**Background**

We lay up carbon-fibre aircraft panels under contract and build our own production machines. Hand lay-up no longer keeps pace. We need a robotic fibre placement machine: an arm on a floor track, with a head that lays a band of narrow tows on open moulds beside the track. We will build six a year for our plants.

**Goals**

- Lay 16 tows, each 6.35 mm wide, at 0.75 m/s. Start and cut each tow separately while moving. The shortest course is 200 mm.
- Start spools of up to 5 kg from rest at that speed.
- Warm the surface just ahead of the band, then press the band down with up to 1,400 N. Follow 25 mm of surface height.
- With the head pointing straight down, reach 3.2 m from the track's centre line, on surfaces 0.7 to 0.9 m above the floor. Travel at least 8 m along the track.
- Turn the head about its own axis without limit.
- Carry 750 kg, head included, taken at the face that carries the head.
- Place tow edges within 1 mm.
- Exchange a loaded head without hand tools.

**Constraints**

- Track and covers: at most 14.5 m long. Machine: at most 16 t, erected in lifts of at most 4 t.
- Tow comes with a backing film, on cores of 76.2 mm bore, 82.6 mm outside diameter and 279 mm length.
- Supplies are 400 V three-phase and air at 7 bar. Controls and motor amplifiers stand in floor cabinets.
- The hall is dry, but conductive carbon fuzz is everywhere.
- ISO 10218 applies. An emergency stop has two channels, cuts the heat, and leaves arm and tows held.
- We have a general fabrication and machine shop. Our suppliers include foundries, forges, gear cutters, heat treaters, plastics and rubber moulders, electronics assemblers, and motion and pneumatics dealers.

---

## What the reach and the head ask of the arm

The roller's nip lies 1,429 mm from the wrist centre. With the head down on a surface 0.7 to 0.9 m high, the wrist is therefore 2.13 to 2.33 m above the floor. I put the shoulder at 1.98 m, so the arm works almost level. Axis 2 lies 600 mm out from axis 1, and the links are 1,400 and 1,600 mm.

The load case for weight is the arm stretched level with 750 kg at the head's face, 3.5 m from axis 2:

- Payload: 750 × 9.81 × 3.5 = 26 kNm.
- The arm's own weight adds about 30 kNm, from estimated masses.
- Total: 56 kNm.

## Choices that set the layout

| Choice | Taken | Rejected, at the brief's limits |
|---|---|---|
| Tow supply | 16 spools on the head | Spools on the carriage: endless turning would wind the tows up |
| Tow lanes | Two banks of eight, interleaved, 12.7 mm pitch | One bank at 6.35 mm pitch: the 10 mm piston bores would overlap |
| Head rotation | Motor beside the axis, toothed belt | Motor in line: 450 mm longer, so 750 × 9.81 × 0.95 = 7.0 kNm on a 5.5 kNm wrist |
| Shoulder | One reducer, opposite bearing, gas counterbalance | No counterbalance: 56 kNm on a reducer rated 36 |
| Bed | Three 3.6 m sections | One piece: about 5 t of welded steel, over the 4 t lift |

## Track that holds down as well as up

The stretched arm puts about 72 kNm across the track. With rails 1.23 m apart and 75 kN of moving weight, one rail carries 96 kN down and the other 21 kN up. Profile rails with six roller blocks take both.

The bed's 400 × 400 × 12 mm tubes give depth without solid mass. The rack's teeth face down, so fuzz doesn't settle in them. Two pinions hold against each other to take out play, and a felt pinion between them greases the rack.

Two hydraulic buffers at each end absorb 10 kJ. The carriage brings 3.8 kJ at 1 m/s, and the drives at their gearboxes' peak add 60 kN × 0.1 m = 6 kJ. Unlimited, the motors reach 1.18 m/s and 80 kN: 5.3 + 8 = 13.3 kJ, too much. Limits on their torque, and on speed in the last 400 mm, where a zone switch stands over its cam, have to be worked out before release.

## Torque, axis by axis

Available figures allow for gear losses.

| Axis | Needed | Available, continuous |
|---|---|---|
| Track | 7.6 t to accelerate | 2 × 48 Nm × 16 / 0.06 m, about 24 kN: 3 m/s² |
| 1 | No weight, only acceleration | 96 Nm × 4 × 77, about 25 kNm |
| 2 | 56 − 31 = 25 kNm, at the counterbalance's full force | 96 × 2.33 × 153, about 29 kNm |
| 3 | 15.5 payload + 9 own = 24.5 kNm | 29 kNm |
| 4 | About 4.2 kNm, head bent square | 36 × 2.33 × 119, about 8 kNm |
| 5 | 3.7 + 0.5 = 4.2 kNm | 5.5 kNm, set by the reducer |
| 6 | Head imbalance | 28 × 25 × 2, about 1.2 kNm: 750 kg, 160 mm off centre |

The counterbalance pushes with up to 140 kN on a pin 225 mm under axis 2. Its lever is almost the full 225 mm when the link arm is level, which is where it is needed: at most 31 kNm. There the gas has already expanded over some 90 mm of the cylinder's 330 mm stroke, so less than 140 kN is left. Axis 2 needs (56 − 29) / 0.225 = 120 kN of it, and the accumulator has to be sized for that.

One minute of arc at axis 1 moves a wrist 3.6 m away by 1 mm. Motor encoders alone can't see that error, so every rotary axis has a scale on its output.

## Endless turning with air, power and data

A crossed roller bearing carries the head. Inside its hollow sprocket sit an air union, a power slip ring and a signal slip ring, one within the other. A tool changer with an air lock follows. Two tapered index pins stand on the head's back plate.

## Sixteen tows that start alone

Each tow turns its own film take-up reel, so the film winds at tow speed without a drive. It then passes a sprung dancer with 82 mm of travel, which stores about 157 mm of tow at an estimated 8 to 18 N. That is some 2 J. A 5 kg spool at 0.75 m/s holds at most ½ × 5 × 0.75² = 1.4 J, so the dancer can start it.

In each lane, air pistons clamp, pinch and cut. The blade's edge slants by 10°, so it cuts a little of the width at a time. From blade to nip is about 115 + 9 + 55 = 179 mm, which sets the shortest course.

A 63 mm cylinder presses the roller down: 1,560 N at 5 bar.

## Pieces, materials and processes

At six machines a year, plate, bar and sand castings avoid costly tooling.

| Pieces | Material | Process and what it asks |
|---|---|---|
| Bed, carriage | Structural steel S355 | Sawn, cut and welded; 0.5 mm left on rail seats to grind afterwards |
| Base, column, link arm, arm housing, forearm | Cast steel | Sand cast; hollow, walls mostly 17 to 28 mm, tapered bosses, ground seats |
| Shoulder covers, wrist housing, yoke | Ductile iron | Sand cast |
| Motor pinions, wheels | 16MnCr5 | Hobbed, case-hardened; the pinion's 58 mm hub lies below its 64.5 mm root circle, so the hob runs out |
| Roll tube, tilt shaft | Hardened shaft steel | Bought ground, cut to length |
| Head plates, towers, tow modules | Aluminium 6061-T6 | Cut or milled; the back plate weighs 90 kg, against 260 in steel |
| Belt sprockets | Aluminium 7075-T6 | Turned, milled; the large one's bore is ground and hard-anodised |
| Skirts, cabinet | Steel DC01 | Cut and bent |
| Cutters, shear bars | Tool steel O1 | Machined, ground |
| Roller tyre | Silicone | Moulded, glued to an aluminium core |
| Control boards | FR4 | Etched and assembled |

Motors, reducers, bearings, rails, rack, slip rings, changer, valves and heater are bought.

## Cables that turn with the arm

A 400 mm wide energy chain feeds the carriage. The arm's 66 mm cable bundle makes one turn on a tray under the base, then rises through axis 1 inside a fixed tube. The loop takes most of the ±150° by bending.

A conduit runs along the forearm to the wrist, and a spring draws its slack back over 590 mm. It limits axis 4 to ±180°.

## Building and servicing

1. Level, bolt and dowel the bed sections; fit rails, rack and stops.
2. Lower the carriage onto its blocks; add drives and chain.
3. Join base and column, then bolt them down.
4. Add link arm, shoulder drive and counterbalance, then the forearm with its wrist.
5. Fit the axis 6 unit, lay the cables, and couple the head, which is built on its stand.

Made pieces that share round dowels are reamed together at a trial assembly. In service, one screw frees a spool. Easing two screws frees a reel's cap, and the film slides off.

## Check against the brief

Six things below are still to be designed, and the model has none of them: a larger changer, its release valve, the head's stand, the fence, the carriage cabinet's seals and the tow clamps' reserve of air and current.

| Target | Verdict |
|---|---|
| 16 tows, 200 mm course | Length met: about 180 mm; cutting and restarting on the move to be tested |
| 0.75 m/s, 5 kg spools | Fast enough: track 3,000 / 16 rpm × π × 0.12 m = 1.18 m/s, feed rollers 600 rpm × π × 0.03 m = 0.94 m/s; spool starts to be tested |
| Surface warming | 3 kW heater; to be tested |
| 1,400 N, 25 mm | Met: 1,560 N, 30 mm |
| 3.2 m reach, 8 m travel | Met: 3.57 m at the worst height, forearm level; 9.2 m |
| Endless head | Met: axis 6 has no stop, and all its supplies cross by union and slip rings |
| 750 kg | **Missed:** the changer is rated 700 kg. Before release, both its halves must give way to a size rated for at least 750 kg, whose added length and weight have to be worked into axis 5's load |
| 1 mm placement | To be tested; the nip sags an estimated 0.4 mm with the head level |
| Head exchange without tools | **Missed:** the changer locks by air, but nothing yet lets a head go. A stand that takes its 450 kg on the two index pins, and a valve that opens only once the head rests in that stand, have to be worked out, and the exchange then tested |
| 14.5 m, 16 t, 4 t lifts | Met: about 13 m, with the energy chain's bend at the end of travel; about 14 t and 3 t by estimate |
| Core size, 400 V, 7 bar air | Met: hubs 0.2 mm under the cores' bore, 400 V arm and track motors, 5 bar for the roller; a booster supplies 12 bar for the clamp, pinch and cutter pistons |
| Controls and amplifiers in floor cabinets | **Missed:** the feed motor's amplifier is built in, and the head controller, valve boards and stop board ride on the machine. They must move to the floor or be allowed on board, which is still to be asked |
| Carbon fuzz | **Missed:** the carriage cabinet has no vent, but the cable way in its floor is open and its door has no seal, so fuzz can reach the stop circuit. Tight entries for its three cables and a seal round the door have to be worked out before release. Valve boards are in IP66 boxes. The transformer's enclosure is sealed to IP65, as louvres would let fuzz reach 400 V; at 5.5 W/m²K, its estimated 200 W warm its 1.9 m² by about 19 K, which is to be tested |
| ISO 10218, emergency stop | **Missed:** a fence with interlocked gates, wired into both stop channels, must enclose the arm's whole reach before it runs. Its line in the hall, its height and its distance, which follows from the arm's stopping times, have to be worked out, and the standard then assessed. Two channels cut the heater; arm brakes to be tested. Tows stay clamped only while air and the 24 V supply last, so a reserve of both has to be worked out |

Weak spots I accept or must watch:

- Our head weighs about 450 kg, within the changer's rating. A 750 kg load would also need its centre within about 0.68 m of the wrist, or axis 5 is overloaded.
- Axis 1's crash buffer takes 12 kJ. With 750 kg at full stretch, and at the 58° a second that the motors could reach, I estimate about 22 kJ: 13 from the motion, and 70 kNm × 0.06 / 0.49 = 8.6 from the drives at their peak torque. Axis 1 therefore has a safety-rated limit of 19° a second, a third of that, in every pose, and its amplifiers are set to hold its motors to those 70 kNm: 13 / 9 + 8.6 = 10.0 kJ. At 3.2 m this still gives 1.1 m/s. Both settings must be proved before the arm first runs.
- Heavy bosses on the column may hide shrinkage holes of about 50 cm³. Feeders or chills for them have to be settled with the foundry, and first castings need inspection.
- The axis 5 reducer's dowels are reamed through its bought flange, which its supplier must accept.
- The long shafts have shallower lead-ins than the seal standard asks, so they need a fitting sleeve at assembly.

design.py (build123d, millimetres) builds the pieces and their assembly, and ends with product, the parts list, where each made piece names the folder of its shop programs. Its other words: bodies: what moves as one, the first standing still; joins: how the copies of a body hold; joints: a tree, each at 0 in the pose drawn; stops: copies that meet at the end of a range; loops: pins that close a linkage; couples: gears, screws, belts and cables; springs: their two ends; cables: drawn only; order: each copy with the way it comes from, and how far; show: about six seconds of the product at work; stands: false if it is held, hung or bolted down; mounted: what a wall, door or bench holds; yearly: how many are made in a year; spec: the ratings, loads, sizes and flows of such a product; drives: what moves each axis; tools: tool points with their payload; harnesses: wires and cables with their ends, holds and runs, cut to length; tolerances: datums, sizes and fits that matter, by piece. Part 1 of 7:

FILE: design.py
"""Robotic fibre placement machine: a heavy six-axis arm on a floor track, with an endless sixth axis and a 16-tow head."""

import functools
import math
from bisect import bisect
from collections import defaultdict, namedtuple
from contextlib import contextmanager
from itertools import accumulate

from build123d import *


WHITE, ORANGE, TEAL, GREY = "#f1f1ec paint", "#e2761c paint", "#0c6a90 paint", "#6c6e70 paint"
BLACK, STEEL, ALUMINIUM = "#1d1e20 plastic", "steel", "aluminium"
S355, DC01, C45, CASE_STEEL, SHAFT_STEEL = "structural steel S355", "steel DC01", "steel C45", "case-hardening steel 16MnCr5", "alloy steel 42CrMo4"
AL6061, AL5052, STAINLESS = "aluminium 6061-T6", "aluminium 5052-H32", "stainless steel 304"

PRESS, TIGHT, PLAY, LEAD_IN = 0.04, 0.02, 0.06, 1  # interference of a press fit and of a bearing seat, play of a slip fit, chamfer
PILOT_PLAY = 0.12  # of a pilot over 250 across
PITCH = {3: 0.5, 4: 0.7, 5: 0.8, 6: 1, 8: 1.25, 10: 1.5, 12: 1.75, 14: 2, 16: 2, 20: 2.5, 24: 3}
CLEARANCE = {3: 3.4, 4: 4.5, 5: 5.5, 6: 6.6, 8: 9, 10: 11, 12: 13.5, 14: 15.5, 16: 17.5, 20: 22, 24: 25}
HEAD = {3: 5.5, 4: 7, 5: 8.5, 6: 10, 8: 13, 10: 16, 12: 18, 14: 21, 16: 24, 20: 30, 24: 36}
BUTTON_HEAD = {4: 7.6, 5: 9.5, 6: 10.5, 8: 14, 10: 17.5}

CUT = Mode.SUBTRACT
HERE, FLIP, HALF_TURN = Location(), Rot(180, 0, 0), Rot(0, 0, 180)
TO_X, TO_Y = Location(Plane.YZ), Rot(-90, 0, 0)  # these turn z to +X and +Y
FROM_X, FROM_Y = TO_X * FLIP, Rot(90, 0, 0)  # and to -X and -Y
UP, DOWN, SIDES = (0, 0, 1), (0, 0, -1), (1, -1)

# ---------------------------------------------------------------- Features


def polar(radius, angle):
    return radius * math.cos(math.radians(angle)), radius * math.sin(math.radians(angle))


def circle_of(count, diameter, start=None):
    """The places of a bolt circle; it starts half a step off x."""
    return [polar(diameter / 2, (180 / count if start is None else start) + k * 360 / count) for k in range(count)]


def grid(xs, ys):
    return [(x, y) for x in xs for y in ys]


def both(size):
    return size, -size


def point(frame, *xyz):
    return list((frame * Pos(*xyz)).position)


def toward(frame, *xyz):
    return list(((frame * Pos(*xyz)).position - frame.position).normalized())


def block(x0, x1, y0, y1, z0, z1, at=HERE, mode=Mode.ADD):
    add(at * Solid.make_box(abs(x1 - x0), abs(y1 - y0), abs(z1 - z0), Plane((min(x0, x1), min(y0, y1), min(z0, z1)))), mode=mode)


def rod(d, z0, z1, at=HERE, mode=Mode.ADD, spots=((0, 0),)):
    add([at * Solid.make_cylinder(d / 2, abs(z1 - z0), Plane((x, y, min(z0, z1)))) for x, y in spots], mode=mode)


def turned(profile, at=HERE, mode=Mode.ADD):
    """Revolves a closed profile of (diameter, z) about z."""
    add(at * Solid.revolve(Face(Wire.make_polygon([(d / 2, 0, z) for d, z in profile])), 360, Axis.Z), mode=mode)


def stepped(z0, outside, inside=(), lead=LEAD_IN, at=HERE):
    """A turned body from z0 up: outside and inside are rows of (diameter, up to z). Both ends have a lead-in."""
    sides = []
    for rows, sign in ((outside, -1), (inside or [(0, outside[-1][1])], 1)):
        line = [p for (d, z), start in zip(rows, [z0] + [z for _, z in rows]) for p in ((d, start), (d, z))]
        for way in SIDES:
            (d, z), *rest = line
            line = (([(d + sign * 2 * lead, z), (d, z + way * lead)] if d and lead else [(d, z)]) + rest)[::-1]
        sides.append(line)
    turned(sides[0] + sides[1][::-1], at)


def outline(*corners):
    """A face through corners (x, y) or (x, y, radius)."""
    face = Face(Wire.make_polygon([c[:2] for c in corners]))
    for radius in sorted({c[2] for c in corners if len(c) > 2 and c[2]}):
        face = face.fillet_2d(radius, [v for v in face.vertices() if any(c[2:] == (radius,) and math.dist(c[:2], (v.X, v.Y)) < 1e-4 for c in corners)])
    return face


def oblong(x0, x1, y0, y1, radius=0):
    return outline((x0, y0, radius), (x1, y0, radius), (x1, y1, radius), (x0, y1, radius))


def symmetric(*half):
    """A face from the corners of its half at +x."""
    return outline(*half, *[(-c[0], *c[1:]) for c in half[::-1]])


def slab(face, z0, z1, at=HERE, mode=Mode.ADD, spots=((0, 0),)):
    solid = Solid.extrude(face, (0, 0, z1 - z0))
    add([at * Pos(x, y, z0) * solid for x, y in spots], mode=mode)


def gear_face(module, teeth, backlash):
    """Involute teeth at 20 degrees, the first on +x."""
    pitch, pressure = module * teeth / 2, math.radians(20)
    base, root, tip = pitch * math.cos(pressure), pitch - 1.25 * module, pitch + module
    involute = lambda a: math.tan(a) - a
    half = lambda r: math.degrees((math.pi * module / 2 - backlash) / (2 * pitch) + involute(pressure) - involute(math.acos(min(base / r, 1))))
    low, edges = max(base, root), []
    fillet_width = math.degrees(0.45 * module / root) * (low > root)  # as the hob leaves it
    for k in range(teeth):
        a, b = k * 360 / teeth, (k + 1) * 360 / teeth
        for side in SIDES:
            edges.append(Edge.make_three_point_arc(*[polar(r, a + side * half(r)) for r in (low, pitch, tip)]))
            if low > root:
                edges.append(Edge.make_three_point_arc(*[polar(root + rise * (low - root), a + side * (half(root) + out * fillet_width)) for rise, out in ((0, 1), (0.27, 0.27), (1, 0))]))
        edges.append(Edge.make_line(polar(tip, a - half(tip)), polar(tip, a + half(tip))))
        edges.append(Edge.make_line(polar(root, a + half(root) + fillet_width), polar(root, b - half(root) - fillet_width)))
    return Face(Wire(edges))


Fold = namedtuple("Fold", "thickness length start heading steps")  # the middle line of a bent sheet: legs and (angle, inside radius)


def fold_through(thickness, length, corners, radius):
    """The fold of a sheet whose middle line runs through these corners."""
    legs = [Vector(b) - Vector(a) for a, b in zip(corners, corners[1:])]
    headings = [math.degrees(math.atan2(leg.Y, leg.X)) for leg in legs]
    turns = [(b - a + 180) % 360 - 180 for a, b in zip(headings, headings[1:])]
    setback = [0, *((radius + thickness / 2) * math.tan(math.radians(abs(a) / 2)) for a in turns), 0]
    steps = [s for k, leg in enumerate(legs) for s in (leg.length - setback[k] - setback[k + 1], *[(a, radius) for a in turns[k : k + 1]])]
    return Fold(thickness, length, corners[0], headings[0], steps)


def along_fold(fold):
    """Each step of a fold, with the frames at its start, middle and end."""
    frame = Pos(*fold.start) * Rot(0, 0, fold.heading)
    for step in fold.steps:
        if isinstance(step, tuple):
            radius = math.copysign(step[1] + fold.thickness / 2, step[0])
            half = Pos(0, radius) * Rot(0, 0, step[0] / 2) * Pos(0, -radius)
        else:
            half = Pos(step / 2, 0)
        yield step, (frame, frame * half, frame * half * half)
        frame = frame * half * half


def folded(fold):
    """A bent sheet, its bends along z."""
    steps, faces = list(along_fold(fold)), both(fold.thickness / 2)
    edges = [Edge.make_line(*[point(end, 0, y) for y in faces]) for end in (steps[0][1][0], steps[-1][1][2])]
    for step, frames in steps:
        for y in faces:
            a, m, b = (tuple(point(f, 0, y)) for f in frames)
            edges.append(Edge.make_three_point_arc(a, m, b) if isinstance(step, tuple) else Edge.make_line(a, b))
    slab(Face(Wire(edges)), 0, fold.length)


# ---------------------------------------------------------------- Sculpted bodies


def section(x, y0, y1, z0, z1, n, mid):
    """The outline across X at x: y0 to y1 wide at height mid, z0 to z1 high. n: 2 an ellipse, 3 full, 6 nearly square; (above, below) if they differ."""
    y, half, edges = (y0 + y1) / 2, (y1 - y0) / 2, []
    for high, power in zip((z1 - mid, z0 - mid), n if isinstance(n, tuple) else (n, n)):
        turns = [k * math.pi / 400 for k in range(401)]
        rise = [abs(math.sin(t)) ** (2 / power) if 0 < k < 400 else 0 for k, t in enumerate(turns)]
        fine = [Vector(x, y + half * math.copysign(abs(math.cos(t)) ** (2 / power), math.cos(t)), mid + high * r) for t, r in zip(turns, rise)]
        run = [0, *accumulate((b - a).length for a, b in zip(fine, fine[1:]))]
        spots = [(bisect(run, s := run[-1] * k / 12) - 1, s) for k in range(1, 12)]
        points = [fine[0], *(fine[i] + (fine[i + 1] - fine[i]) * ((s - run[i]) / (run[i + 1] - run[i])) for i, s in spots), fine[-1]]
        ways = [Vector(0, 0, way * high).normalized() * (run[-1] / 12) for way in (1, -1)]
        edges.append(Edge.make_spline(points, ways, parameters=list(range(13)), scale=False))
    return Wire(edges)


def even(rows, count=14):
    """Rows at even steps, on curves that pass through the given ones and never overshoot them: a loft through uneven sections bulges."""
    flat = [(*r[:5], *(r[5] if isinstance(r[5], tuple) else (r[5], r[5])), r[6]) for r in rows]
    steps = [math.hypot(b[0] - a[0], max(abs(v - u) for u, v in zip(a[1:5], b[1:5]))) for a, b in zip(flat, flat[1:])]
    rates = [[(v - u) / h for u, v in zip(a, b)] for a, b, h in zip(flat, flat[1:], steps)]
    slopes = [rates[0], *([2 * p * q / (p + q) if p * q > 0 else 0 for p, q in zip(a, b)] for a, b in zip(rates, rates[1:])), rates[-1]]
    out = []
    for i in range(count):
        s, k = i * sum(steps) / (count - 1), 0
        while k < len(steps) - 1 and s > steps[k]:
            s, k = s - steps[k], k + 1
        t, h = s / steps[k], steps[k]
        r = [(1 + 2 * t) * (1 - t) ** 2 * a + t * (1 - t) ** 2 * h * p + t * t * (3 - 2 * t) * b + t * t * (t - 1) * h * q for a, b, p, q in zip(flat[k], flat[k + 1], slopes[k], slopes[k + 1])]
        out.append((*r[:5], (r[5], r[6]), r[7]))
    return out


def sculpt(rows, at=Plane.XY):
    """A smooth body along X through rows (x, y0, y1, z0, z1, n)."""
    add(Solid.make_loft([at * section(*r) for r in even([(*r, (r[3] + r[4]) / 2) for r in rows])]))


CORE_FLATS = [polar(1, quarter + a) for quarter in range(0, 360, 90) for a in (0, 7, 24, 45, 66, 83)]


def core_section(x, y0, y1, z0, z1, n, mid):
    """The same outline in straight flats."""
    power = n[0] / (n[0] - 1)
    flats = [(c, s, (abs(c * (y1 - y0) / 2) ** power + abs(s * (z1 - z0) / 2) ** power) ** (1 / power) - 1) for c, s in CORE_FLATS]
    return Wire.make_polygon([(x, (y0 + y1) / 2 + (h * t - k * s) / (c * t - d * s), mid + (k * c - h * d) / (c * t - d * s)) for (c, s, h), (d, t, k) in zip(flats, flats[1:] + flats[:1])])


def core_out(rows, wall=0, at=Plane.XY, webs=()):
    """Cuts the room inside a sculpted body, and leaves these webs standing in it."""
    near = [(rows[max(k - 1, 0)], rows[min(k + 1, len(rows) - 1)]) for k in range(len(rows))]
    rows = [(r[0], *(r[i] + wall * math.hypot(1, (b[i] - a[i]) / (b[0] - a[0])) * (1 if i % 2 else -1) for i in range(1, 5)), r[5]) for r, (a, b) in zip(rows, near)]
    room = Solid.make_loft([at * core_section(*r) for r in even([(*r, (r[3] + r[4]) / 2) for r in rows], len(rows) + 1)], ruled=True)
    add((room - webs).solids() if webs else room, mode=CUT)  # walls


# ---------------------------------------------------------------- Parts list, fastenings and order of assembly
# Each stage below puts its copies in the order of assembly. A screw or pin enters its holes in both pieces, so they always agree.
# Socket screws are of class 12.9, the others 10.9; all that have no lock nut go in with medium thread locker

Hole = namedtuple("Hole", "at along d depth kind pitch", defaults=[None])  # kind: through, blind, flat, tap or ream
PIECES, PLACES, HOLES, BOSSES, BODY = {}, defaultdict(list), defaultdict(dict), defaultdict(list), {}
JOINS, JOINTS, LOOPS, COUPLES, DRIVES, STOPS, SPRINGS, TOWS, ORDER = [], [], [], [], [], [], [], [], [[]]
REAMED_TOGETHER = set()  # pairs of made pieces whose dowel holes are finished in line, at a trial assembly
STANDARD = {"Screw": "ISO4762", "Bolt": "ISO4017", "Button screw": "ISO7380"}


def listed(function, **entry):
    folder = function.__name__.removeprefix("make_")
    PIECES[folder.replace("_", " ").capitalize()] = entry if "bought" in entry else {"folder": folder, **entry}
    return functools.cache(function)


def made(material, finish, **more):
    return lambda function: listed(function, material=material, finish=finish, **more)


def bought(name, finish, grams=None, **more):
    return lambda function: listed(function, bought=name, finish=finish, **({"grams": grams, "material": "steel"} if grams else {}) | more)


def piece_of(copy):
    return copy.rpartition("-")[0]


def place_of(copy):
    return PLACES[piece_of(copy)][int(copy.rpartition("-")[2]) - 1]


def last_leg(copy, fold):
    """The middle of a bent sheet's last leg, on its upper face."""
    *_, (_, (_, middle, _)) = along_fold(fold)
    return place_of(copy) * middle * Pos(0, fold.thickness / 2, fold.length / 2) * TO_Y


def put_all(copies, way=UP, travel=100, **more):
    """One step: copies (piece, body, place) come from way, in the first one's frame."""
    names = []
    for piece, body, place in copies:
        PLACES[piece].append(place)
        names.append(f"{piece}-{len(PLACES[piece])}")
        BODY[names[-1]] = body
    ORDER[-1].append({"put": names, **(more or {"from": toward(copies[0][2], *way), "travel": travel})})
    return names


def put(piece, body, place, way=UP, travel=100, **more):
    return put_all([(piece, body, place)], way, travel, **more)[0]


@contextmanager
def group(name, frame=HERE, way=UP, travel=500):
    """What is built aside, and then put as one."""
    ORDER.append([])
    yield
    steps = ORDER.pop()
    ORDER[-1] += [{"group": name, "steps": steps}, {"put": ["@" + name], "from": toward(frame, *way), "travel": travel}]


def join(how, copy, *others):
    JOINS.extend([copy, other, how] for other in others)
    return copy


def hole(copy, frame, d, depth, kind, pitch=None):
    """A hole into a copy, from the frame's origin down its z."""
    own = place_of(copy).inverse() * frame
    found = Hole(tuple(round(v, 5) for v in own.position), tuple(round(v, 8) for v in toward(own, *DOWN)), d, depth, kind, pitch or PITCH.get(d))
    HOLES[piece_of(copy)].setdefault((*(round(v, 2) for v in found.at + found.along), d), found)


def screw(d, length, at, spots, through, into, grip, sink=0, kind="Screw", singly=False, way_in=(), sheet=0, backing=None):
    """Screws whose heads bear on the frame's z = 0 (or sink under it), and which reach their thread grip under that plane.

    A sheet of that thickness is too thin for a thread, and gets lock nuts behind it.
    backing: the copy that a pad is welded on, and the pad's thickness; the hole goes on into it, in line.
    """
    name, thread = f"{kind} M{d}x{length}", length + sink - grip + 2 * PITCH[d]
    PIECES[name] = {"bought": f"{STANDARD[kind]} M{d}x{length}", "finish": "zinc steel"}
    for frame in (at * Pos(*spot) for spot in spots):
        if sink:
            hole(through[0], frame, math.ceil(HEAD[d] * 1.1), sink, "flat")
        for copy in through + [into] * bool(sheet):
            hole(copy, frame, CLEARANCE[d], grip + sheet, "through")
        if not sheet and "nut" not in into:
            hole(into, frame * Pos(0, 0, -grip), d, thread, "tap")
        if backing:
            wall, thickness = backing
            hole(wall, frame * Pos(0, 0, -grip - thickness), d, thread - thickness, "tap")
    for step in [[spot] for spot in spots] if singly else [spots]:
        put_all([(name, BODY[into], at * Pos(*spot, -sink)) for spot in step], travel=length + sink + 1)
        onward(*way_in)
    if sheet:
        put_all([(f"Lock nut m{d}", BODY[into], at * Pos(*spot, -grip - sheet) * FLIP) for spot in spots], travel=length)


def onward(frame=HERE, *moves):
    """Adds further moves, in that frame, to the way of the last step."""
    if moves:
        step = ORDER[-1][-1]
        first = Vector(step.pop("from")) * step.pop("travel")
        step["path"] = [list(first), *(list(Vector(point(frame, *move)) - frame.position) for move in moves)]


def pin(d, length, at, *copies):
    """A dowel pin, pressed down from the frame's origin into a hole reamed through these copies."""
    name = f"Pin {d}x{length}"
    PIECES[name] = {"bought": f"ISO2338 {d}x{length}"}
    for copy in copies:
        hole(copy, at * Pos(0, 0, 3), d, length + 6, "ream")
    return join("press", put(name, BODY[copies[0]], at * Pos(0, 0, -length), travel=length + 3), *copies)


def dowels(d, length, at, spots, seat, proud=0, through=0, diamond=False):
    """Dowel pins pressed into the seat, which stand out of the frame's z = 0 by half their length or by proud. Gives what locates a later copy on them.

    Their holes are reamed in both pieces at once, and so pass one of them; through is the later copy's thickness, where the pins don't span it.
    diamond: the holes are finished apart, and the last pin, which stands on the frame's x axis, is a diamond pin.
    """
    name, proud = f"Pin {d}x{length}", proud or length / 2
    PIECES[name] = {"bought": f"ISO2338 {d}x{length}"}
    for spot in spots:
        hole(seat, at * Pos(*spot), d, length - proud + 3, "ream")
        join("press", put("Diamond pin" if diamond and spot == spots[-1] else name, BODY[seat], at * Pos(*spot, proud - length), travel=length), seat)

    def locate(copy):
        for spot in spots:
            hole(copy, at * Pos(*spot) * FLIP, d, (through or proud) + 3, "ream")
        if not diamond and "bought" not in PIECES[piece_of(copy)]:
            REAMED_TOGETHER.add((piece_of(seat), piece_of(copy)))
        return copy

    return locate


def boss(copy, frame, d, depth):
    """A boss on a casting, with its face on the frame's z = 0."""
    BOSSES[piece_of(copy)].append((place_of(copy).inverse() * frame, d, depth))


def bosses(piece):
    for frame, d, depth in BOSSES[piece]:
        turned([(0, 0), (d, 0), (d + depth / 5, -depth), (0, -depth)], frame)


def drill(piece):
    """Cuts a piece's holes. A tapped hole is drilled three pitches deeper than its thread."""
    tools = []
    for h in HOLES[piece].values():
        top, end = -0.2, h.depth + 0.2 * (h.kind == "through")
        core = [((h.d - h.pitch) / 2, end), ((h.d - h.pitch) / 2, end + 3 * h.pitch)] if h.kind == "tap" else []
        profile = [(0, top), (h.d / 2, top), (h.d / 2, end), *core]
        face = Face(Wire.make_polygon([(r, 0, z) for r, z in (*profile, (0, profile[-1][1] + 0.3 * h.d * (h.kind == "blind")))]))
        tools.append((h.kind, Plane(h.at, z_dir=h.along) * Solid.revolve(face, 360, Axis.Z)))
    for kind in sorted({k for k, _ in tools}):
        add([tool for k, tool in tools if k == kind], mode=CUT)


def joint(name, kind, on, moves, frame, span=None, **more):
    """A joint about or along the frame's z."""
    JOINTS.append({"name": name, "type": kind, "on": on, "moves": moves, "at": list(frame.position), "axis": toward(frame, *UP), **({"range": list(span)} if span else {}), **more})


def couple(follows, drive, ratio, between, **more):
    COUPLES.append({"follows": follows, "drive": drive, "ratio": ratio, "between": between, **more})


# ---------------------------------------------------------------- Standard parts


def hexagon(flats):
    return outline(*circle_of(6, flats / math.cos(math.pi / 6), 0))


@functools.cache
def make_screw(d, length):
    with BuildPart() as part:
        turned([(0, -length), (d, -length), (d, 0), (HEAD[d], 0), (HEAD[d], d), (0, d)])
        slab(hexagon(round(0.82 * d * 2) / 2), 0.45 * d, d, mode=CUT)
    return part.part


@functools.cache
def make_bolt(d, length):
    with BuildPart() as part:
        rod(d, -length, 0)
        slab(hexagon(HEAD[d]), 0, 0.625 * d)
    return part.part


@functools.cache
def make_button_screw(d, length):
    head, high = BUTTON_HEAD[d], 0.55 * d
    with BuildPart() as part:
        turned([(0, -length), (d, -length), (d, 0), (head, 0), (0.9 * head, 0.45 * high), (0.55 * head, high), (0, high)])
        slab(hexagon(round(0.62 * d * 2) / 2), 0.3 * high, high, mode=CUT)
    return part.part


@functools.cache
def make_pin(d, length):
    with BuildPart() as part:
        stepped(0, [(d, length)], lead=d / 10)
    return part.part


@bought("diamond locating pin 10 x 24, hardened, head 9.9 with 2 mm lands", STEEL, 11)
def make_diamond_pin():
    with BuildPart() as part:  # it clocks a flange, and lets its hole stray along x
        stepped(0, [(10, 12), (9.9, 24)], lead=1)
        for s in SIDES:
            slab(outline((s * 0.9, -5), (s * 3.5, 0), (s * 0.9, 5), (s * 6, 5), (s * 6, -5)), 12, 24, mode=CUT)
    return part.part


def lock_nut(d, flats, height, top):
    with BuildPart() as part:
        slab(hexagon(flats), 0, height)
        turned([(0, height), (0.94 * flats, height), (0.8 * flats, top), (0, top)])
        rod(d, 0, top, mode=CUT)
    return part.part


@bought("ISO10511 M4", "zinc steel")
def make_lock_nut_m4():
    return lock_nut(4, 7, 3.2, 5)


@bought("ISO7040 M5", "zinc steel")
def make_lock_nut_m5():
    return lock_nut(5, 8, 4.7, 6.2)


@bought("ISO7040 M8", "zinc steel")
def make_lock_nut_m8():
    return lock_nut(8, 13, 6.8, 9.2)


CLINCH_SHANK, WASHER, SMALL_WASHER = 5.4, 2.5, 2


@bought("CLINCH M4", "zinc steel")
def make_clinch_nut():
    with BuildPart() as part:
        stepped(-0.9, [(CLINCH_SHANK, 0), (7.9, 2)], [(4, 2)], 0)
    return part.part


@bought("ISO7089 M12", "zinc steel")
def make_washer():
    with BuildPart() as part:
        stepped(0, [(24, WASHER)], [(13, WASHER)], 0)
    return part.part


@bought("ISO7089 M10", "zinc steel")
def make_small_washer():
    with BuildPart() as part:
        stepped(0, [(20, SMALL_WASHER)], [(10.5, SMALL_WASHER)], 0)
    return part.part


@bought("large washer DIN 9021, 10.5 x 30 x 2.5", "zinc steel", 12)
def make_large_washer():
    with BuildPart() as part:
        stepped(0, [(30, WASHER)], [(10.5, WASHER)], 0)
    return part.part


def stud(d, length, pitch=None):
    return [{"male": True, "d": d, "pitch": pitch or PITCH[d], "from": [0, 0, 0], "to": [0, 0, -length]}]


def screw_in(piece, at, seat, depth=0, **way):
    """A bought part with a stud of its own goes into a hole that is tapped for it."""
    thread = PIECES[piece]["threads"][0]
    hole(seat, at, thread["d"], depth or 2 * thread["pitch"] - thread["to"][2], "tap", thread["pitch"])
    return put(piece, BODY[seat], at, **(way or {"travel": 5 - thread["to"][2]}))


@bought("magnetic oil plug M16 x 2 with sealing ring", "zinc steel", 40, threads=stud(16, 12))
def make_oil_plug():
    with BuildPart() as part:
        rod(16, -12, 0)
        rod(24, 0, 3)
        slab(hexagon(17), 3, 9)
    return part.part


@bought("oil filler plug M16 x 2 with pressure relief valve, 0.3 bar, and sealing ring", "zinc steel", 50, threads=stud(16, 12))
def make_vent_plug():
    with BuildPart() as part:
        stepped(-12, [(16, 0), (24, 3), (14, 15)], [(6, 6), (0, 15)], 0.5)
        slab(hexagon(17), 6, 11)
    return part.part


BANJO = (22, 22)  # height, and reach of its hose tail


@bought("banjo hose fitting M16 x 2 for a 12 x 8 hose, with sealing rings", "zinc steel", 70, threads=stud(16, 12))
def make_banjo():
    high, reach = BANJO
    with BuildPart() as part:
        stepped(-12, [(16, 0), (24, high - 4)], lead=0.5)
        slab(hexagon(19), high - 4, high)
        rod(13, 0, reach, Pos(0, 0, high / 2) * TO_X)
        rod(8, -12, high / 2 + 5, mode=CUT)
        rod(7, 0, reach, Pos(0, 0, high / 2) * TO_X, CUT)
    return part.part


STOP_PAD, CRASH_BUFFER = (50, 20), (70, 100)


@bought("single-use crash buffer 70 x 100, 200 kN over 60, 12 kJ, with M16 stud", "blackened steel", 1300, threads=stud(16, 20))
def make_crash_buffer():
    d, length = CRASH_BUFFER
    with BuildPart() as part:
        stepped(-20, [(16, 0), (d, 12), (d - 6, length - 10), (d, length)])
    return part.part


@bought("polyurethane stop pad 50 x 20 on a steel plate, with M10 stud", "black rubber", 110, material="rubber", threads=stud(10, 15))
def make_stop_pad():
    with BuildPart() as part:
        stepped(-15, [(10, 0), STOP_PAD])
    return part.part


def lip_seal(shaft, seat, width):
    """A radial shaft seal to DIN 3760 on z = 0, open to the oil above it."""
    lip, shell = shaft - 0.1, seat + PRESS
    with BuildPart() as part:
        turned([(shaft + 1, 0), (shell - 1, 0), (shell, 0.5), (shell, width - 0.5), (shell - 1, width), (seat - 3, width), (seat - 3, 2), (shaft + 4, 2), (shaft + 4, width - 1), (lip, width - 1), (lip, width - 2.5)])
    return part.part


def bearing_ring(bore, outside, width, outer, row=True):
    split, rib = bore + 0.32 * (outside - bore) + 0.1 * outer, 0.3 * (outside - bore)
    race = [(split, width / 3 - 0.03 * outer), (split + rib, 2 * width / 3 + 0.03 * outer), (split, width)][0 if row else 2 :]
    with BuildPart() as part:
        stepped(0, *(([(outside, width)], race) if outer else (race, [(bore, width)])), lead=0)
    return part.part


def put_bearing(name, place, housing, shaft_body, way=UP, travel=60):
    """Presses a bearing into its housing, and gives its inner ring."""
    outer, inner = put_all([(name + " outer", BODY[housing], place), (name + " inner", shaft_body, place)], way, travel)
    join("press", outer, housing)
    return inner


# ---------------------------------------------------------------- Servo motors: flange on z = 0, shaft down, sockets at +y

Motor = namedtuple("Motor", "square length pilot circle screw shaft reach key")
MAIN_MOTOR = Motor(192, 400, 180, 215, 12, 38, 80, 10)  # IEC flange FF215
WRIST_MOTOR = MAIN_MOTOR._replace(length=310)
HEAD_MOTOR = Motor(155, 300, 130, 165, 10, 32, 58, 10)  # IEC flange FF165
MOTOR_FLANGE, MOTOR_PILOT, KEY_HEIGHT, SOCKET_RISE = 18, 4, 3, 26
POWER_SOCKET, SIGNAL_SOCKET = (125, 40), (60, 26)  # from the motor's end, and size


def motor_case(m):
    half, shield, cap = m.square / 2, m.length - 95, m.length - 22
    with BuildPart() as part:
        slab(oblong(-half, half, -half, half, 14), 0, cap)
        slab(oblong(-25, 25, -25, 25, 12), MOTOR_FLANGE, cap, mode=CUT, spots=circle_of(4, m.circle + 30))
        for turn in range(0, 360, 90):  # cooling flutes
            slab(oblong(-5, 5, half - 3, half + 1), 40, shield - 50, Rot(0, 0, turn), CUT, grid((-half / 3, 0, half / 3), [0]))
            block(-half, half, half - 2, half, shield, shield + 3, Rot(0, 0, turn), CUT)
            slab(outline((0.3 * m.square, cap), (m.circle / 2 - 18, cap), (0.3 * m.square, cap + 14)), *both(4), Rot(0, 0, turn + 45) * FROM_Y)  # ribs of the end shield
        turned([(0, cap), (0.66 * m.square, cap), (0.58 * m.square, m.length), (0, m.length)])  # encoder cap
        rod(12, cap, cap + 5, spots=circle_of(4, 0.84 * m.square, 0))
        rod(m.pilot - PLAY, -MOTOR_PILOT, 0)
        for back, size in (POWER_SOCKET, SIGNAL_SOCKET):
            slab(oblong(-size / 2, size / 2, half - 8, half + SOCKET_RISE + size / 2, 5), *both(size / 2), Pos(0, 0, m.length - back))
        rod(m.shaft + PLAY, -MOTOR_PILOT, shield, mode=CUT)
        rod(half + 2, 39.95, shield - 39.95, mode=CUT)
        rod(CLEARANCE[m.screw], 0, MOTOR_FLANGE, mode=CUT, spots=circle_of(4, m.circle))
    return part.part


def motor_rotor(m):
    with BuildPart() as part:
        stepped(-m.reach, [(m.shaft, 40), (m.square / 2, m.length - 135), (m.shaft, m.length - 96)])
        block(0, m.shaft / 2 + KEY_HEIGHT, *both(m.key / 2 - 0.01), 4 - m.reach, -8)  # DIN 6885 key
    return part.part


MAIN_SERVO = "AC servo motor 400 V 48 Nm 3000 rpm, 150 Nm peak, with 24 V brake and absolute encoder"
TRACK_SERVO = MAIN_SERVO + ", grey"
WRIST_SERVO = "AC servo motor 400 V 36 Nm 3000 rpm, 108 Nm peak, with 24 V brake and absolute encoder"
HEAD_SERVO = "AC servo motor 400 V 28 Nm 3000 rpm with 24 V brake and absolute encoder"


@bought(MAIN_SERVO, TEAL, 32000)
def make_main_motor():
    return motor_case(MAIN_MOTOR)


@bought(MAIN_SERVO, STEEL, 11000)
def make_main_rotor():
    return motor_rotor(MAIN_MOTOR)


@bought(TRACK_SERVO, "#55585a paint", 32000)
def make_track_motor():
    return motor_case(MAIN_MOTOR)


@bought(TRACK_SERVO, STEEL, 11000)
def make_track_rotor():
    return motor_rotor(MAIN_MOTOR)


@bought(WRIST_SERVO, TEAL, 24000)
def make_wrist_motor():
    return motor_case(WRIST_MOTOR)


@bought(WRIST_SERVO, STEEL, 8000)
def make_wrist_rotor():
    return motor_rotor(WRIST_MOTOR)


@bought(HEAD_SERVO, "#2a2c2e paint", 23000)
def make_head_motor():
    return motor_case(HEAD_MOTOR)


@bought(HEAD_SERVO, STEEL, 7000)
def make_head_rotor():
    return motor_rotor(HEAD_MOTOR)


# ---------------------------------------------------------------- Bed: along y, the carriage at y = 0
# Each section is welded with its pads clamped to a flat table, and stress-relieved. The seats of rails and rack are then finished and drilled
# in one setting, through pad and beam, as are those of the carriage. They are ground, with 0.5 of stock, where a gantry mill would take more

SECTION, SECTIONS, BED_START = 3600, 3, -3250
BED_LENGTH = SECTIONS * SECTION
BED = Pos(0, BED_START + BED_LENGTH / 2, 0)
BEAM, BEAM_WALL, BEAM_RADIUS, BED_HALF = 400, 12, 24, 645
LEVELLER, END_PLATE, TROUGH_FLOOR, TROUGH_PLATE = 35, 20, 315, 10
BED_TOP, TROUGH_HALF, BEAM_LENGTH = LEVELLER + BEAM, BED_HALF - BEAM, SECTION - 2 * END_PLATE
PAD_WIDTH, PAD, SEAT_STOCK, DATUM_STRIP = 200, 15.5, 0.5, (17.5, BEAM_LENGTH - 140, 6)  # the strip that a rail is pushed against: width, length, height
RAIL_X, RAIL_Z, RAIL_WIDTH, RAIL_HEIGHT, RAIL_LENGTH = 615, BED_TOP + PAD, 53, 44, BED_LENGTH - 180  # size 55 roller rail
PAD_X, BED_SCREWS, FEET = BED_HALF - PAD_WIDTH / 2, 120, 600  # pitch of the screws of rails and rack, and of the levellers
RAIL_DATUM = RAIL_X - RAIL_WIDTH / 2 - PAD_X
BLOCK_WIDTH, BLOCK_LENGTH, BLOCK_HEIGHT, BLOCK_HOLES, BLOCK_Y = 140, 232, 70, grid(both(58), both(47.5)), (-450, 0, 450)
FOOT_ANGLE, FOOT_EDGE, GUSSET = (150, 90, 12), 795, 20
FOOT_TOP = LEVELLER + BEAM_RADIUS + FOOT_ANGLE[2]
RACK_MODULE, RACK_WIDTH, RACK_BACK, RACK_PAD, PUSHER, PUSHER_SCREW = 5, 50, 45, 19.5, 20, 19
RACK_PITCH, TRACK_TEETH, TRACK_BACKLASH, PINION_Z, PINION_Y = RACK_MODULE * math.pi, 24, 0.3, 290, 135
RACK_X, RACK_Z = BED_HALF + RACK_PAD, PINION_Z + RACK_MODULE * TRACK_TEETH / 2
SCALE_X, SCALE_LENGTH, CAM_X, CAM_LENGTH, BUFFER_X, BUFFER_Z = 520, 10060, 425, 640, 470, 484
STOP, STOP_HEIGHT, BUFFER, BUFFER_STROKE, BUFFER_TIP = 170, 60, 300, 100, 630
SKIRT_LENGTH = 1200  # three to a section, for the length of the brake
SKIRT = fold_through(2, SKIRT_LENGTH - 4, [(FOOT_EDGE + 1, 6), (FOOT_EDGE + 1, 158), (724, 158), (BED_HALF + 2, 235)], 3)
HOUSING_LENGTH, HOUSING_PLATE, HOUSING_SIDE, HOUSING_BOLTS = 1050, 5, 8, grid(both(560), [390])
HOUSING_INSIDE = HOUSING_LENGTH - 2 * HOUSING_PLATE
HOUSING_HALF_TOP = [(BED_HALF, BED_TOP - 1.5), (TROUGH_HALF + 1.5, BED_TOP - 1.5), (TROUGH_HALF + 1.5, TROUGH_FLOOR - 1.5)]
HOUSING_TOP = fold_through(3, HOUSING_INSIDE, HOUSING_HALF_TOP + [(-x, z) for x, z in HOUSING_HALF_TOP[::-1]], 3)
HOUSING_SCREWS = grid(both(470), range(79, 400, 104))
TRAVEL = (BED_START + STOP + BUFFER_TIP, BED_START + BED_LENGTH - STOP - BUFFER_TIP)
ZONE_Y, SLOW_ZONE, CAM_TOP = 420, 400, 500  # the zone switch is over a cam for the last 400 of the travel, and through the buffers' stroke


def spaced(count, step):
    return [(k - (count - 1) / 2) * step for k in range(count)]


def beam(name):
    half, inner = BEAM / 2, BEAM / 2 - BEAM_WALL
    with BuildPart() as part:
        slab(oblong(-half, half, -half, half, BEAM_RADIUS), *both(BEAM_LENGTH / 2))
        slab(oblong(-inner, inner, -inner, inner, BEAM_RADIUS - BEAM_WALL), *both(BEAM_LENGTH / 2), mode=CUT)  # wall
        drill(name)
    return part.part


@made(S355, ORANGE)
def make_bed_beam():
    return beam("Bed beam")


@made(S355, ORANGE)
def make_rack_beam():
    return beam("Rack beam")


def section_end(name):
    with BuildPart() as part:
        slab(symmetric((FOOT_EDGE, 15), (FOOT_EDGE, 157, 4), (723.5, 157), (BED_HALF, 235.5), (BED_HALF, BED_TOP), (TROUGH_HALF, BED_TOP), (TROUGH_HALF, TROUGH_FLOOR)), 0, END_PLATE)
        drill(name)
    return part.part


@made(S355, ORANGE)
def make_bed_end_plate():
    return section_end("Bed end plate")


@made(S355, ORANGE)
def make_splice_plate():
    return section_end("Splice plate")


@made(S355, ORANGE)
def make_bed_rib():
    with BuildPart() as part:
        block(*both(TROUGH_HALF), LEVELLER + BEAM_RADIUS, TROUGH_FLOOR - TROUGH_PLATE, 0, END_PLATE)
        slab(oblong(-150, 150, 125, 240, 40), 0, END_PLATE, mode=CUT)
    return part.part


@made(S355, ORANGE)
def make_trough_floor():
    with BuildPart() as part:
        block(*both(TROUGH_HALF), *both(BEAM_LENGTH / 2), 0, TROUGH_PLATE)
        slab(oblong(-140, 140, -800, -660, 30), 0, TROUGH_PLATE, mode=CUT)  # the supply cables come up here
        drill("Trough floor")
    return part.part


@made(S355, ORANGE)
def make_rail_pad():
    wide, long, _ = DATUM_STRIP
    with BuildPart() as part:
        block(*both(PAD_WIDTH / 2), *both(BEAM_LENGTH / 2), 0, PAD)
        block(RAIL_DATUM - wide, RAIL_DATUM, *both(long / 2), PAD, PAD + SEAT_STOCK)  # unground under the datum strip
        drill("Rail pad")
    return part.part


@made(S355, ORANGE)
def make_datum_strip():
    wide, long, high = DATUM_STRIP
    with BuildPart() as part:  # welded along the side away from the rail
        block(-wide, 0, *both(long / 2), 0, high)
    return part.part


@made(S355, ORANGE)
def make_foot_angle():
    wide, high, wall = FOOT_ANGLE
    with BuildPart() as part:
        slab(outline((0, 0), (wide, 0), (wide, wall), (wall, wall), (wall, high), (0, high)), *both(BEAM_LENGTH / 2))
        drill("Foot angle")
    return part.part


@made(S355, ORANGE)
def make_foot_gusset():
    with BuildPart() as part:  # one over each leveller
        slab(outline((0, 0), (90, 0), (90, 30), (0, 145)), *both(GUSSET / 2))
    return part.part


@made(S355, "#b4b6b4 paint")
def make_rack_pad():
    with BuildPart() as part:
        block(*both(BEAM_LENGTH / 2), 0, BED_TOP - RACK_Z, 0, RACK_PAD)
        drill("Rack pad")
    return part.part


@made(S355, "zinc steel")
def make_rack_pusher():
    with BuildPart() as part:  # set down on the rack's back, it takes the teeth's thrust
        slab(symmetric((70, 0), (70, 14), (25, 38)), 0, PUSHER)
        drill("Rack pusher")
    return part.part


@bought("wedge levelling mount 120 x 120, 60 kN, anchored to the floor", "#3a3a3a paint", 3500)
def make_leveller():
    with BuildPart() as part:
        slab(oblong(-60, 60, -60, 60, 8), 0, LEVELLER + BEAM_RADIUS)
        drill("Leveller")
    return part.part


def rail_face(play=0):
    half = RAIL_WIDTH / 2 + play
    return symmetric((half, 0), (half, 14 + play), (half - 8, 22 + play), (half - 8, 26 - play), (half, 34 - play), (half, 38 + play), (half - 6, RAIL_HEIGHT + play))


@bought("roller guide rail size 55, butt-jointed run of 10620", STEEL, 161000)
def make_rail():
    with BuildPart() as part:
        slab(rail_face(), *both(RAIL_LENGTH / 2), FROM_Y)
        drill("Rail")
    return part.part


@bought("roller guide block size 55, long flange type, with wipers", STEEL, 7600)
def make_rail_block():
    with BuildPart() as part:
        slab(symmetric((50, 10), (50, 44), (BLOCK_WIDTH / 2, 48), (BLOCK_WIDTH / 2, BLOCK_HEIGHT)), *both(87), FROM_Y)
        block(*both(49), *both(BLOCK_LENGTH / 2), 10, BLOCK_HEIGHT - 2)
        rod(10, *both(BLOCK_LENGTH / 2 + 12), Pos(0, 0, 57) * FROM_Y)  # grease ports
        slab(rail_face(0.03), *both(BLOCK_LENGTH), FROM_Y, CUT)
        drill("Rail block")  # the four corner screws of six
    return part.part


@bought("hardened and ground gear rack, module 5, 50 x 50, run of 10744", STEEL, 188000)
def make_rack():
    count, slope = 684, math.tan(math.radians(20))  # straight teeth
    tip, root = RACK_PITCH / 4 - RACK_MODULE * slope, RACK_PITCH / 4 + 1.25 * RACK_MODULE * slope
    teeth = [(y + dy, z) for y in spaced(count, RACK_PITCH) for dy, z in ((-root, 1.25 * RACK_MODULE), (-tip, -RACK_MODULE), (tip, -RACK_MODULE), (root, 1.25 * RACK_MODULE))]
    with BuildPart() as part:
        slab(outline(*teeth, (teeth[-1][0], RACK_BACK), (teeth[0][0], RACK_BACK)), 0, RACK_WIDTH)
        drill("Rack")
    return part.part


@bought("sealed absolute linear scale, 10 m", "#5568a8 paint", 14000, material="aluminium")
def make_linear_scale():
    with BuildPart() as part:
        block(*both(14), *both(SCALE_LENGTH / 2), 0, 36)
        drill("Linear scale")
    return part.part


@made(S355, "zinc steel")
def make_limit_cam():
    with BuildPart() as part:
        slab(symmetric((CAM_LENGTH / 2, 0), (CAM_LENGTH / 2, 20), (CAM_LENGTH / 2 - 30, 20), (CAM_TOP / 2, 40)), 0, 20)
        drill("Limit cam")
    return part.part


def end_stop(name, side):
    """It lies across the rail's end, with the bed's end at y = 0."""
    inner, rail_end = BED_HALF - PAD_WIDTH, (BED_LENGTH - RAIL_LENGTH) / 2 - 5
    corners = [(inner, END_PLATE, 4), (BED_HALF, END_PLATE, 4), (BED_HALF, rail_end, 4), (inner + 90, rail_end, 10), (inner + 90, STOP, 4), (inner, STOP, 4)]
    with BuildPart() as part:
        slab(outline(*[(side * x, y, radius) for x, y, radius in corners[::side]]), 0, STOP_HEIGHT)
        drill(name)
    return part.part


@made(S355, ORANGE)
def make_right_end_stop():
    return end_stop("Right end stop", 1)


@made(S355, ORANGE)
def make_left_end_stop():
    return end_stop("Left end stop", -1)


@bought("hydraulic safety shock absorber, stroke 100, 5 kJ, 70 kN, with M24 stud", "blackened steel", 4600, threads=stud(24, 30))
def make_buffer():
    """Two at each end take 10 kJ. The carriage brings 3.8 kJ at 1 m/s, and its drives add 2.4 kJ over the stroke (6 kJ at their peak)."""
    cap = BUFFER - 20
    with BuildPart() as part:  # under the deck
        stepped(-30, [(24, 0), (62, cap - BUFFER_STROKE), (28, cap), (45, BUFFER)])
    return part.part


def skirt(name):
    with BuildPart() as part:
        folded(SKIRT)
        drill(name)
    return part.part


@made(DC01, ORANGE)
def make_skirt():
    return skirt("Skirt")


@made(DC01, ORANGE)
def make_right_end_skirt():
    return skirt("Right end skirt")


@made(DC01, ORANGE)
def make_left_end_skirt():
    return skirt("Left end skirt")


def housing_end():
    slab(symmetric((BED_HALF, LEVELLER), (BED_HALF, BED_TOP), (TROUGH_HALF, BED_TOP, 6), (TROUGH_HALF, TROUGH_FLOOR, 3)), 0, HOUSING_PLATE)


@made(S355, ORANGE)
def make_housing_front():
    with BuildPart() as part:
        housing_end()
        rod(32, 0, HOUSING_PLATE, mode=CUT, spots=HOUSING_BOLTS)
    return part.part


@made(S355, ORANGE)
def make_housing_back():
    with BuildPart() as part:
        housing_end()
        drill("Housing back")
    return part.part


@made(DC01, ORANGE)
def make_housing_top():
    with BuildPart() as part:
        folded(HOUSING_TOP)
    return part.part


@made(S355, ORANGE)
def make_housing_side():
    with BuildPart() as part:
        block(*both(HOUSING_INSIDE / 2), LEVELLER, BED_TOP - HOUSING_TOP.thickness, 0, HOUSING_SIDE)
        slab(oblong(-440, 440, 85, 385, 30), 0, HOUSING_SIDE, mode=CUT)
        drill("Housing side")
    return part.part


@made(DC01, ORANGE)
def make_housing_cover():
    with BuildPart() as part:
        slab(oblong(-495, 495, 50, 420, 45), 0, 3)
        drill("Housing cover")
    return part.part


@bought("blanking plug 32", "#d8340c plastic", 4, material="PP")
def make_blanking_plug():
    with BuildPart() as part:
        turned([(29, -10), (31, -10), (33, -HOUSING_PLATE - 1), (33, -HOUSING_PLATE - 0.2), (32, -HOUSING_PLATE - 0.2), (32, 0), (36, 0), (35, 2), (0, 2), (0, 0), (29, 0)])
    return part.part

def build_bed():
    pads, rack_pads, beams, plates = {}, {}, {}, {}
    for k, y in enumerate(spaced(SECTIONS, SECTION)):
        at = BED * Pos(0, y, 0)
        halves = {1: at, -1: at * HALF_TURN}
        feet = spaced(SECTION // FEET, FEET)
        levellers = {s: put_all([("Leveller", "bed", half * Pos(FOOT_EDGE - 75, foot)) for foot in feet]) for s, half in halves.items()}
        angles = {}
        with group(f"bed section {k + 1}"):
            for s, half in halves.items():
                beams[k, s] = put("Rack beam" if s > 0 else "Bed beam", "bed", half * Pos(BED_HALF - BEAM / 2, 0, BED_TOP - BEAM / 2) * FROM_Y, (0, 1, 0))
            for rib_y in both(SECTION / 6):
                join("weld", put("Bed rib", "bed", at * Pos(0, rib_y + END_PLATE / 2) * FROM_Y, (0, 1, 0), BEAM), beams[k, 1], beams[k, -1])
            join("weld", put("Trough floor", "bed", at * Pos(0, 0, TROUGH_FLOOR - TROUGH_PLATE), travel=200), beams[k, 1], beams[k, -1])
            for s, half in halves.items():
                plates[k, s] = join("weld", put("Splice plate" if 0 <= k + s < SECTIONS else "Bed end plate", "bed", half * Pos(0, SECTION / 2) * FROM_Y, DOWN), beams[k, 1], beams[k, -1])
                pads[k, s] = join("weld", put("Rail pad", "bed", half * Pos(PAD_X, 0, BED_TOP)), beams[k, s])
                join("weld", put("Datum strip", "bed", place_of(pads[k, s]) * Pos(RAIL_DATUM, 0, PAD + SEAT_STOCK)), pads[k, s])
                angles[s] = join("weld", put("Foot angle", "bed", half * Pos(FOOT_EDGE, 0, LEVELLER + BEAM_RADIUS) * HALF_TURN * FROM_Y, (-1, 0, 0), 200), beams[k, s])
                for gusset in put_all([("Foot gusset", "bed", half * Pos(BED_HALF, foot, FOOT_TOP) * FROM_Y) for foot in feet], (0, 1, 0), BEAM):
                    join("weld", gusset, beams[k, s], angles[s])
            rack_pads[k] = join("weld", put("Rack pad", "bed", at * Pos(BED_HALF, 0, RACK_Z) * TO_X), beams[k, 1])
        for s, half in halves.items():
            for foot, leveller in zip(feet, levellers[s]):
                screw(20, 40, half * Pos(0, 0, FOOT_TOP), [(FOOT_EDGE - 36, foot)], [angles[s]], leveller, FOOT_ANGLE[2], kind="Bolt")
        if k:
            for turn, near, far in ((HERE, plates[k - 1, 1], plates[k, -1]), (HALF_TURN, plates[k, -1], plates[k - 1, 1])):
                splice = at * Pos(0, -SECTION / 2) * turn * FROM_Y * Pos(0, 0, END_PLATE)
                screw(20, 40, splice, [(680, 150), (745, 115)], [near], far, END_PLATE)
                pin(20, 40, splice * Pos(690, 100), near, far)  # reamed once the sections are in line
                onward(splice, (0, 0, 30), (0, BED_TOP, 0))

    def along_bed(d, length, frame, ys, copy, seats, grip, sink, run=BED_LENGTH, side=1, pad=0):
        for k, middle in enumerate(spaced(SECTIONS, SECTION)):
            spots = [(0, y) for y in ys if abs(middle + y) < run / 2]
            screw(d, length, BED * Pos(0, middle, 0) * frame, spots, [copy], seats[k], grip, sink, backing=pad and (beams[k, side], pad))

    row = spaced(SECTION // BED_SCREWS, BED_SCREWS)
    for s in SIDES:
        rail = put("Rail", "bed", BED * Pos(s * RAIL_X, 0, RAIL_Z))
        along_bed(14, 45, Pos(s * RAIL_X, 0, RAIL_Z + RAIL_HEIGHT), row, rail, [pads[k, s] for k in range(SECTIONS)], RAIL_HEIGHT, 24, RAIL_LENGTH, s, PAD)
        for y in BLOCK_Y[::-1]:
            put("Rail block", "carriage", Pos(s * RAIL_X, y, RAIL_Z), (0, -1, 0), y - BED_START + BLOCK_LENGTH)
    rack, rack_face = put("Rack", "bed", Pos(RACK_X, RACK_PITCH * round(BED.position.Y / RACK_PITCH), RACK_Z) * TO_X), Pos(RACK_X + RACK_WIDTH, 0, RACK_Z + 26) * Rot(0, 90, 0)
    along_bed(12, 65, rack_face, row, rack, rack_pads, RACK_WIDTH, 13, pad=RACK_PAD)
    for k, middle in enumerate(spaced(SECTIONS, SECTION)):
        for pusher in put_all([("Rack pusher", "bed", BED * Pos(RACK_X, middle + y, RACK_Z + RACK_BACK) * TO_X) for y in spaced(len(row) // 2, 2 * BED_SCREWS)]):
            screw(12, 35, place_of(pusher) * Pos(0, 0, PUSHER), [(0, PUSHER_SCREW)], [pusher], rack_pads[k], PUSHER)
        for y in spaced(3, 10 * BED_SCREWS):  # reamed once the mesh is set
            pin(12, 80, BED * Pos(0, middle + y) * rack_face * Pos(0, 0, 1), rack, rack_pads[k], beams[k, 1])
    linear_scale = put("Linear scale", "bed", BED * Pos(SCALE_X, 0, RAIL_Z))
    along_bed(6, 40, Pos(SCALE_X, 0, RAIL_Z + 36), both(1200), linear_scale, [pads[k, 1] for k in range(SECTIONS)], 36, 7)
    for k, end, turn, limit in ((0, 1, HERE, TRAVEL[0]), (SECTIONS - 1, -1, HALF_TURN, TRAVEL[1])):
        cam_at = Pos(CAM_X, limit + ZONE_Y + end * (SLOW_ZONE - CAM_TOP / 2), BED_TOP)
        screw(8, 30, cam_at * Pos(0, 0, 20), grid([0], both(CAM_LENGTH / 2 - 15)), [put("Limit cam", "bed", cam_at * Pos(-10, 0) * TO_X, (0, 1, 0))], beams[k, 1], 20)
        at = BED * turn * Pos(0, -BED_LENGTH / 2, 0)
        for s, piece in zip(SIDES, ("Right end stop", "Left end stop")):
            stop, top = put(piece, "bed", at * Pos(0, 0, RAIL_Z)), at * Pos(0, 0, RAIL_Z + STOP_HEIGHT)
            screw(14, 70, top, [*grid((s * 467, s * 513), (48, 145)), (s * RAIL_X, BED_SCREWS / 2)], [stop], pads[k, s * end], STOP_HEIGHT, 15, backing=(beams[k, s * end], PAD))
            for x in (467, 513):  # the dowels take the blow
                pin(20, 90, top * Pos(s * x, 96), stop, pads[k, s * end], beams[k, s * end])
        with group(f"end housing {k + 1}", at, (0, -1, 0), 100):
            back = put("Housing back", "bed", at * FROM_Y)
            walls = [at * Pos(0, -HOUSING_LENGTH / 2) * flip * TO_X * Pos(0, 0, BED_HALF) for flip in (HERE, HALF_TURN)]
            sides = [join("weld", put("Housing side", "bed", wall * Pos(0, 0, -HOUSING_SIDE)), back) for wall in walls]
            front = join("weld", put("Housing front", "bed", at * FROM_Y * Pos(0, 0, HOUSING_LENGTH - HOUSING_PLATE)), *sides)
            join("weld", put("Housing top", "bed", at * FROM_Y * Pos(0, 0, HOUSING_PLATE), (0, 1, 0), 200), back, front, *sides)
        screw(16, 25, at * FROM_Y * Pos(0, 0, HOUSING_PLATE), HOUSING_BOLTS, [back], plates[k, -end], HOUSING_PLATE)
        for spot in HOUSING_BOLTS:
            join("snap", put("Blanking plug", "bed", at * FROM_Y * Pos(*spot, HOUSING_LENGTH)), front)
        for wall, side in zip(walls, sides):
            screw(8, 12, wall * Pos(0, 0, 3), HOUSING_SCREWS, [put("Housing cover", "bed", wall)], side, 3, kind="Button screw")
    for n, (s, turn) in enumerate(zip(SIDES, (HERE, HALF_TURN))):
        for k, y in enumerate(spaced(3 * SECTIONS, SKIRT_LENGTH)):
            at, end = BED * Pos(0, y) * turn, (k == 3 * SECTIONS - 1) - (k == 0)
            sheet = put(("Skirt", "Left end skirt", "Right end skirt")[s * end], "bed", at * Pos(0, SKIRT.length / 2) * FROM_Y, (1, 0, 0), 200)
            side = at * TO_X * Pos(0, 0, FOOT_EDGE + SKIRT.thickness)
            screw(6, 12, side, [(way * 555, 120) for way in SIDES if way != s * end], [sheet], f"Foot angle-{k // 3 * 2 + n + 1}", SKIRT.thickness, kind="Button screw")
            if end:
                edge = s * end * (SKIRT_LENGTH - END_PLATE) / 2
                for face, spots in ((side, grid([edge], (40, 125))), (last_leg(sheet, SKIRT) * FLIP * Pos(0, 0, SKIRT.thickness), grid(both(30), [-edge]))):
                    screw(6, 12, face, spots, [sheet], plates[k // 3, end], SKIRT.thickness, kind="Button screw")


# ---------------------------------------------------------------- Carriage, track drives, cabinet and energy chain

FOOT_Z = 880
DECK_X, DECK_Y, DECK, DECK_Z = 720, BUFFER_TIP, 59, RAIL_Z + BLOCK_HEIGHT
TOP_X, TOP_PLATE, WALL, WALL_X, WALL_Y = 620, 39.5, 20, 610, 590
DECK_TOP = DECK_Z + DECK
WALL_HEIGHT = FOOT_Z - TOP_PLATE - DECK_TOP
DRIVE_PLATE, DRIVE_PLATE_HALF, DRIVE_PLATE_LOW, DRIVE_PLATE_HIGH = 30, 250, -110, 288
GEARBOX_PILOT, GEARBOX_AXIS, GEARBOX_INPUT, GEARBOX_SHAFT, GEARBOX_KEY, TRACK_RATIO = 140, 210, 160, 55, 16, 16
TRACK_PINION_WIDTH, GEARBOX_REACH = 46, DECK_X + DRIVE_PLATE - RACK_X - 2
CABINET, CABINET_DEPTH, CABINET_FRONT, CABINET_Z, CABINET_SHEET, DOOR_RETURN = 760, 300, -960, 750, 2, 22
CABINET_HALF = CABINET / 2 - CABINET_SHEET / 2
CABINET_SIDE = [(CABINET_HALF - 50, DOOR_RETURN + 2), (CABINET_HALF, DOOR_RETURN + 2), (CABINET_HALF, CABINET_DEPTH - 1)]
CABINET_BODY = fold_through(CABINET_SHEET, CABINET - 2 * CABINET_SHEET, CABINET_SIDE + [(-x, y) for x, y in CABINET_SIDE[::-1]], 2)
CABINET_DOOR = fold_through(CABINET_SHEET, CABINET_BODY.length - 2, [(CABINET_HALF, DOOR_RETURN), (CABINET_HALF, 1), (-CABINET_HALF, 1), (-CABINET_HALF, DOOR_RETURN)], 2)
DOOR_LOCKS, DOOR_BLOCK, STOP_BUTTON, END_CAP = grid([-342], (100, 660)), (25, 18), (0, 520), (436, 32)
HOOD_HALF, HOOD_PLATE, HOOD_NOSE, HOOD_NOSE_Z, HOOD_FLOOR = 235, 10, -1320, 695, 565
SHELF_Z, SHELF_FRONT = CABINET_Z - HOOD_PLATE, CABINET_FRONT + 5
HOOD_SLOPE = math.degrees(math.atan2(SHELF_Z - HOOD_NOSE_Z, SHELF_FRONT - HOOD_NOSE))
CHAIN_WIDTH, CHAIN_HEIGHT, CHAIN_RADIUS, CHAIN_PITCH, CHAIN_BEND, CHAIN_FIXED, CHAIN_END = 400, 100, 170, 140, -2900, 880, -1150
CHAIN_LANE = 54
GLIDE_X, GLIDE_BAR, GLIDE_SLOT = CHAIN_WIDTH / 2 - 10, (1290, 5890), 17  # two bars, with slots for their screws, carry the upper run beyond the chain's fixed end
CABLE_WAY = (-205, 205, -900, -680, 20)  # through the shelves and the cabinet's floor


@made(S355, ORANGE)
def make_deck():
    with BuildPart() as part:
        slab(oblong(-DECK_X, DECK_X, -DECK_Y, DECK_Y, 20), 0, DECK)
        slab(oblong(-270, 270, -150, 440, 100), 0, DECK, mode=CUT)
        drill("Deck")
    return part.part


@made(S355, ORANGE)
def make_carriage_end():
    with BuildPart() as part:
        slab(symmetric((DECK_X - 5, 0), (DECK_X - 5, 15), (WALL_X - 5, WALL_HEIGHT)), 0, WALL)
        slab(oblong(-215, 225, 15, 130, 20), 0, WALL, mode=CUT)  # cable way
        rod(32, 0, WALL, mode=CUT, spots=[END_CAP])
        drill("Carriage end")
    return part.part


@bought("push-in cap 32", "#d8340c plastic", 4, material="LDPE")
def make_end_cap():
    with BuildPart() as part:
        stepped(-12, [(32 + 2 * PRESS, 0), (36, 2)], [(29, 0), (0, 2)], 0.5)
    return part.part


@made(S355, ORANGE)
def make_carriage_side():
    with BuildPart() as part:
        block(*both(WALL_Y - WALL), 0, WALL_HEIGHT, 0, WALL)
        slab(oblong(-60, 60, -70, 130, 55), 0, WALL, mode=CUT, spots=grid(both(400), [0]))
    return part.part


@made(S355, ORANGE)
def make_carriage_top():
    with BuildPart() as part:
        slab(oblong(-TOP_X, TOP_X, -DECK_Y, DECK_Y, 80), 0, TOP_PLATE)
        rod(900, 0, TOP_PLATE, mode=CUT)
        rod(50, 0, TOP_PLATE, mode=CUT, spots=[(s * (RAIL_X + x), row + y) for s in SIDES for row in BLOCK_Y for x, y in BLOCK_HOLES if x < 0])  # driver holes
        drill("Carriage top")
    return part.part


@made(S355, ORANGE)
def make_striker():
    with BuildPart() as part:
        block(*both(30), 0, 100, -65, 0)
        drill("Striker")
    return part.part


@made(S355, ORANGE)
def make_hood_cheek():
    with BuildPart() as part:
        slab(outline((-WALL_Y, DECK_TOP + 1), (-WALL_Y, SHELF_Z), (SHELF_FRONT, SHELF_Z), (HOOD_NOSE, HOOD_NOSE_Z), (HOOD_NOSE, HOOD_FLOOR - 10), (-DECK_Y - 2, HOOD_FLOOR - 10), (-DECK_Y - 2, DECK_TOP + 1)), 0, HOOD_PLATE)
        drill("Hood cheek")
    return part.part


@made(S355, ORANGE)
def make_hood_floor():
    with BuildPart() as part:
        block(*both(HOOD_HALF), HOOD_NOSE, -DECK_Y - 10, 0, HOOD_PLATE)
        drill("Hood floor")
    return part.part


@made(S355, ORANGE)
def make_hood_top():
    with BuildPart() as part:
        block(*both(HOOD_HALF + HOOD_PLATE + 3), 0, SHELF_FRONT - HOOD_NOSE - 6, 0, 5)
        drill("Hood top")
    return part.part


@made(S355, ORANGE)
def make_shelf():
    with BuildPart() as part:
        slab(oblong(-370, 370, SHELF_FRONT, -WALL_Y, 4), 0, HOOD_PLATE)
        slab(oblong(*CABLE_WAY), 0, HOOD_PLATE, mode=CUT)
        drill("Shelf")
    return part.part
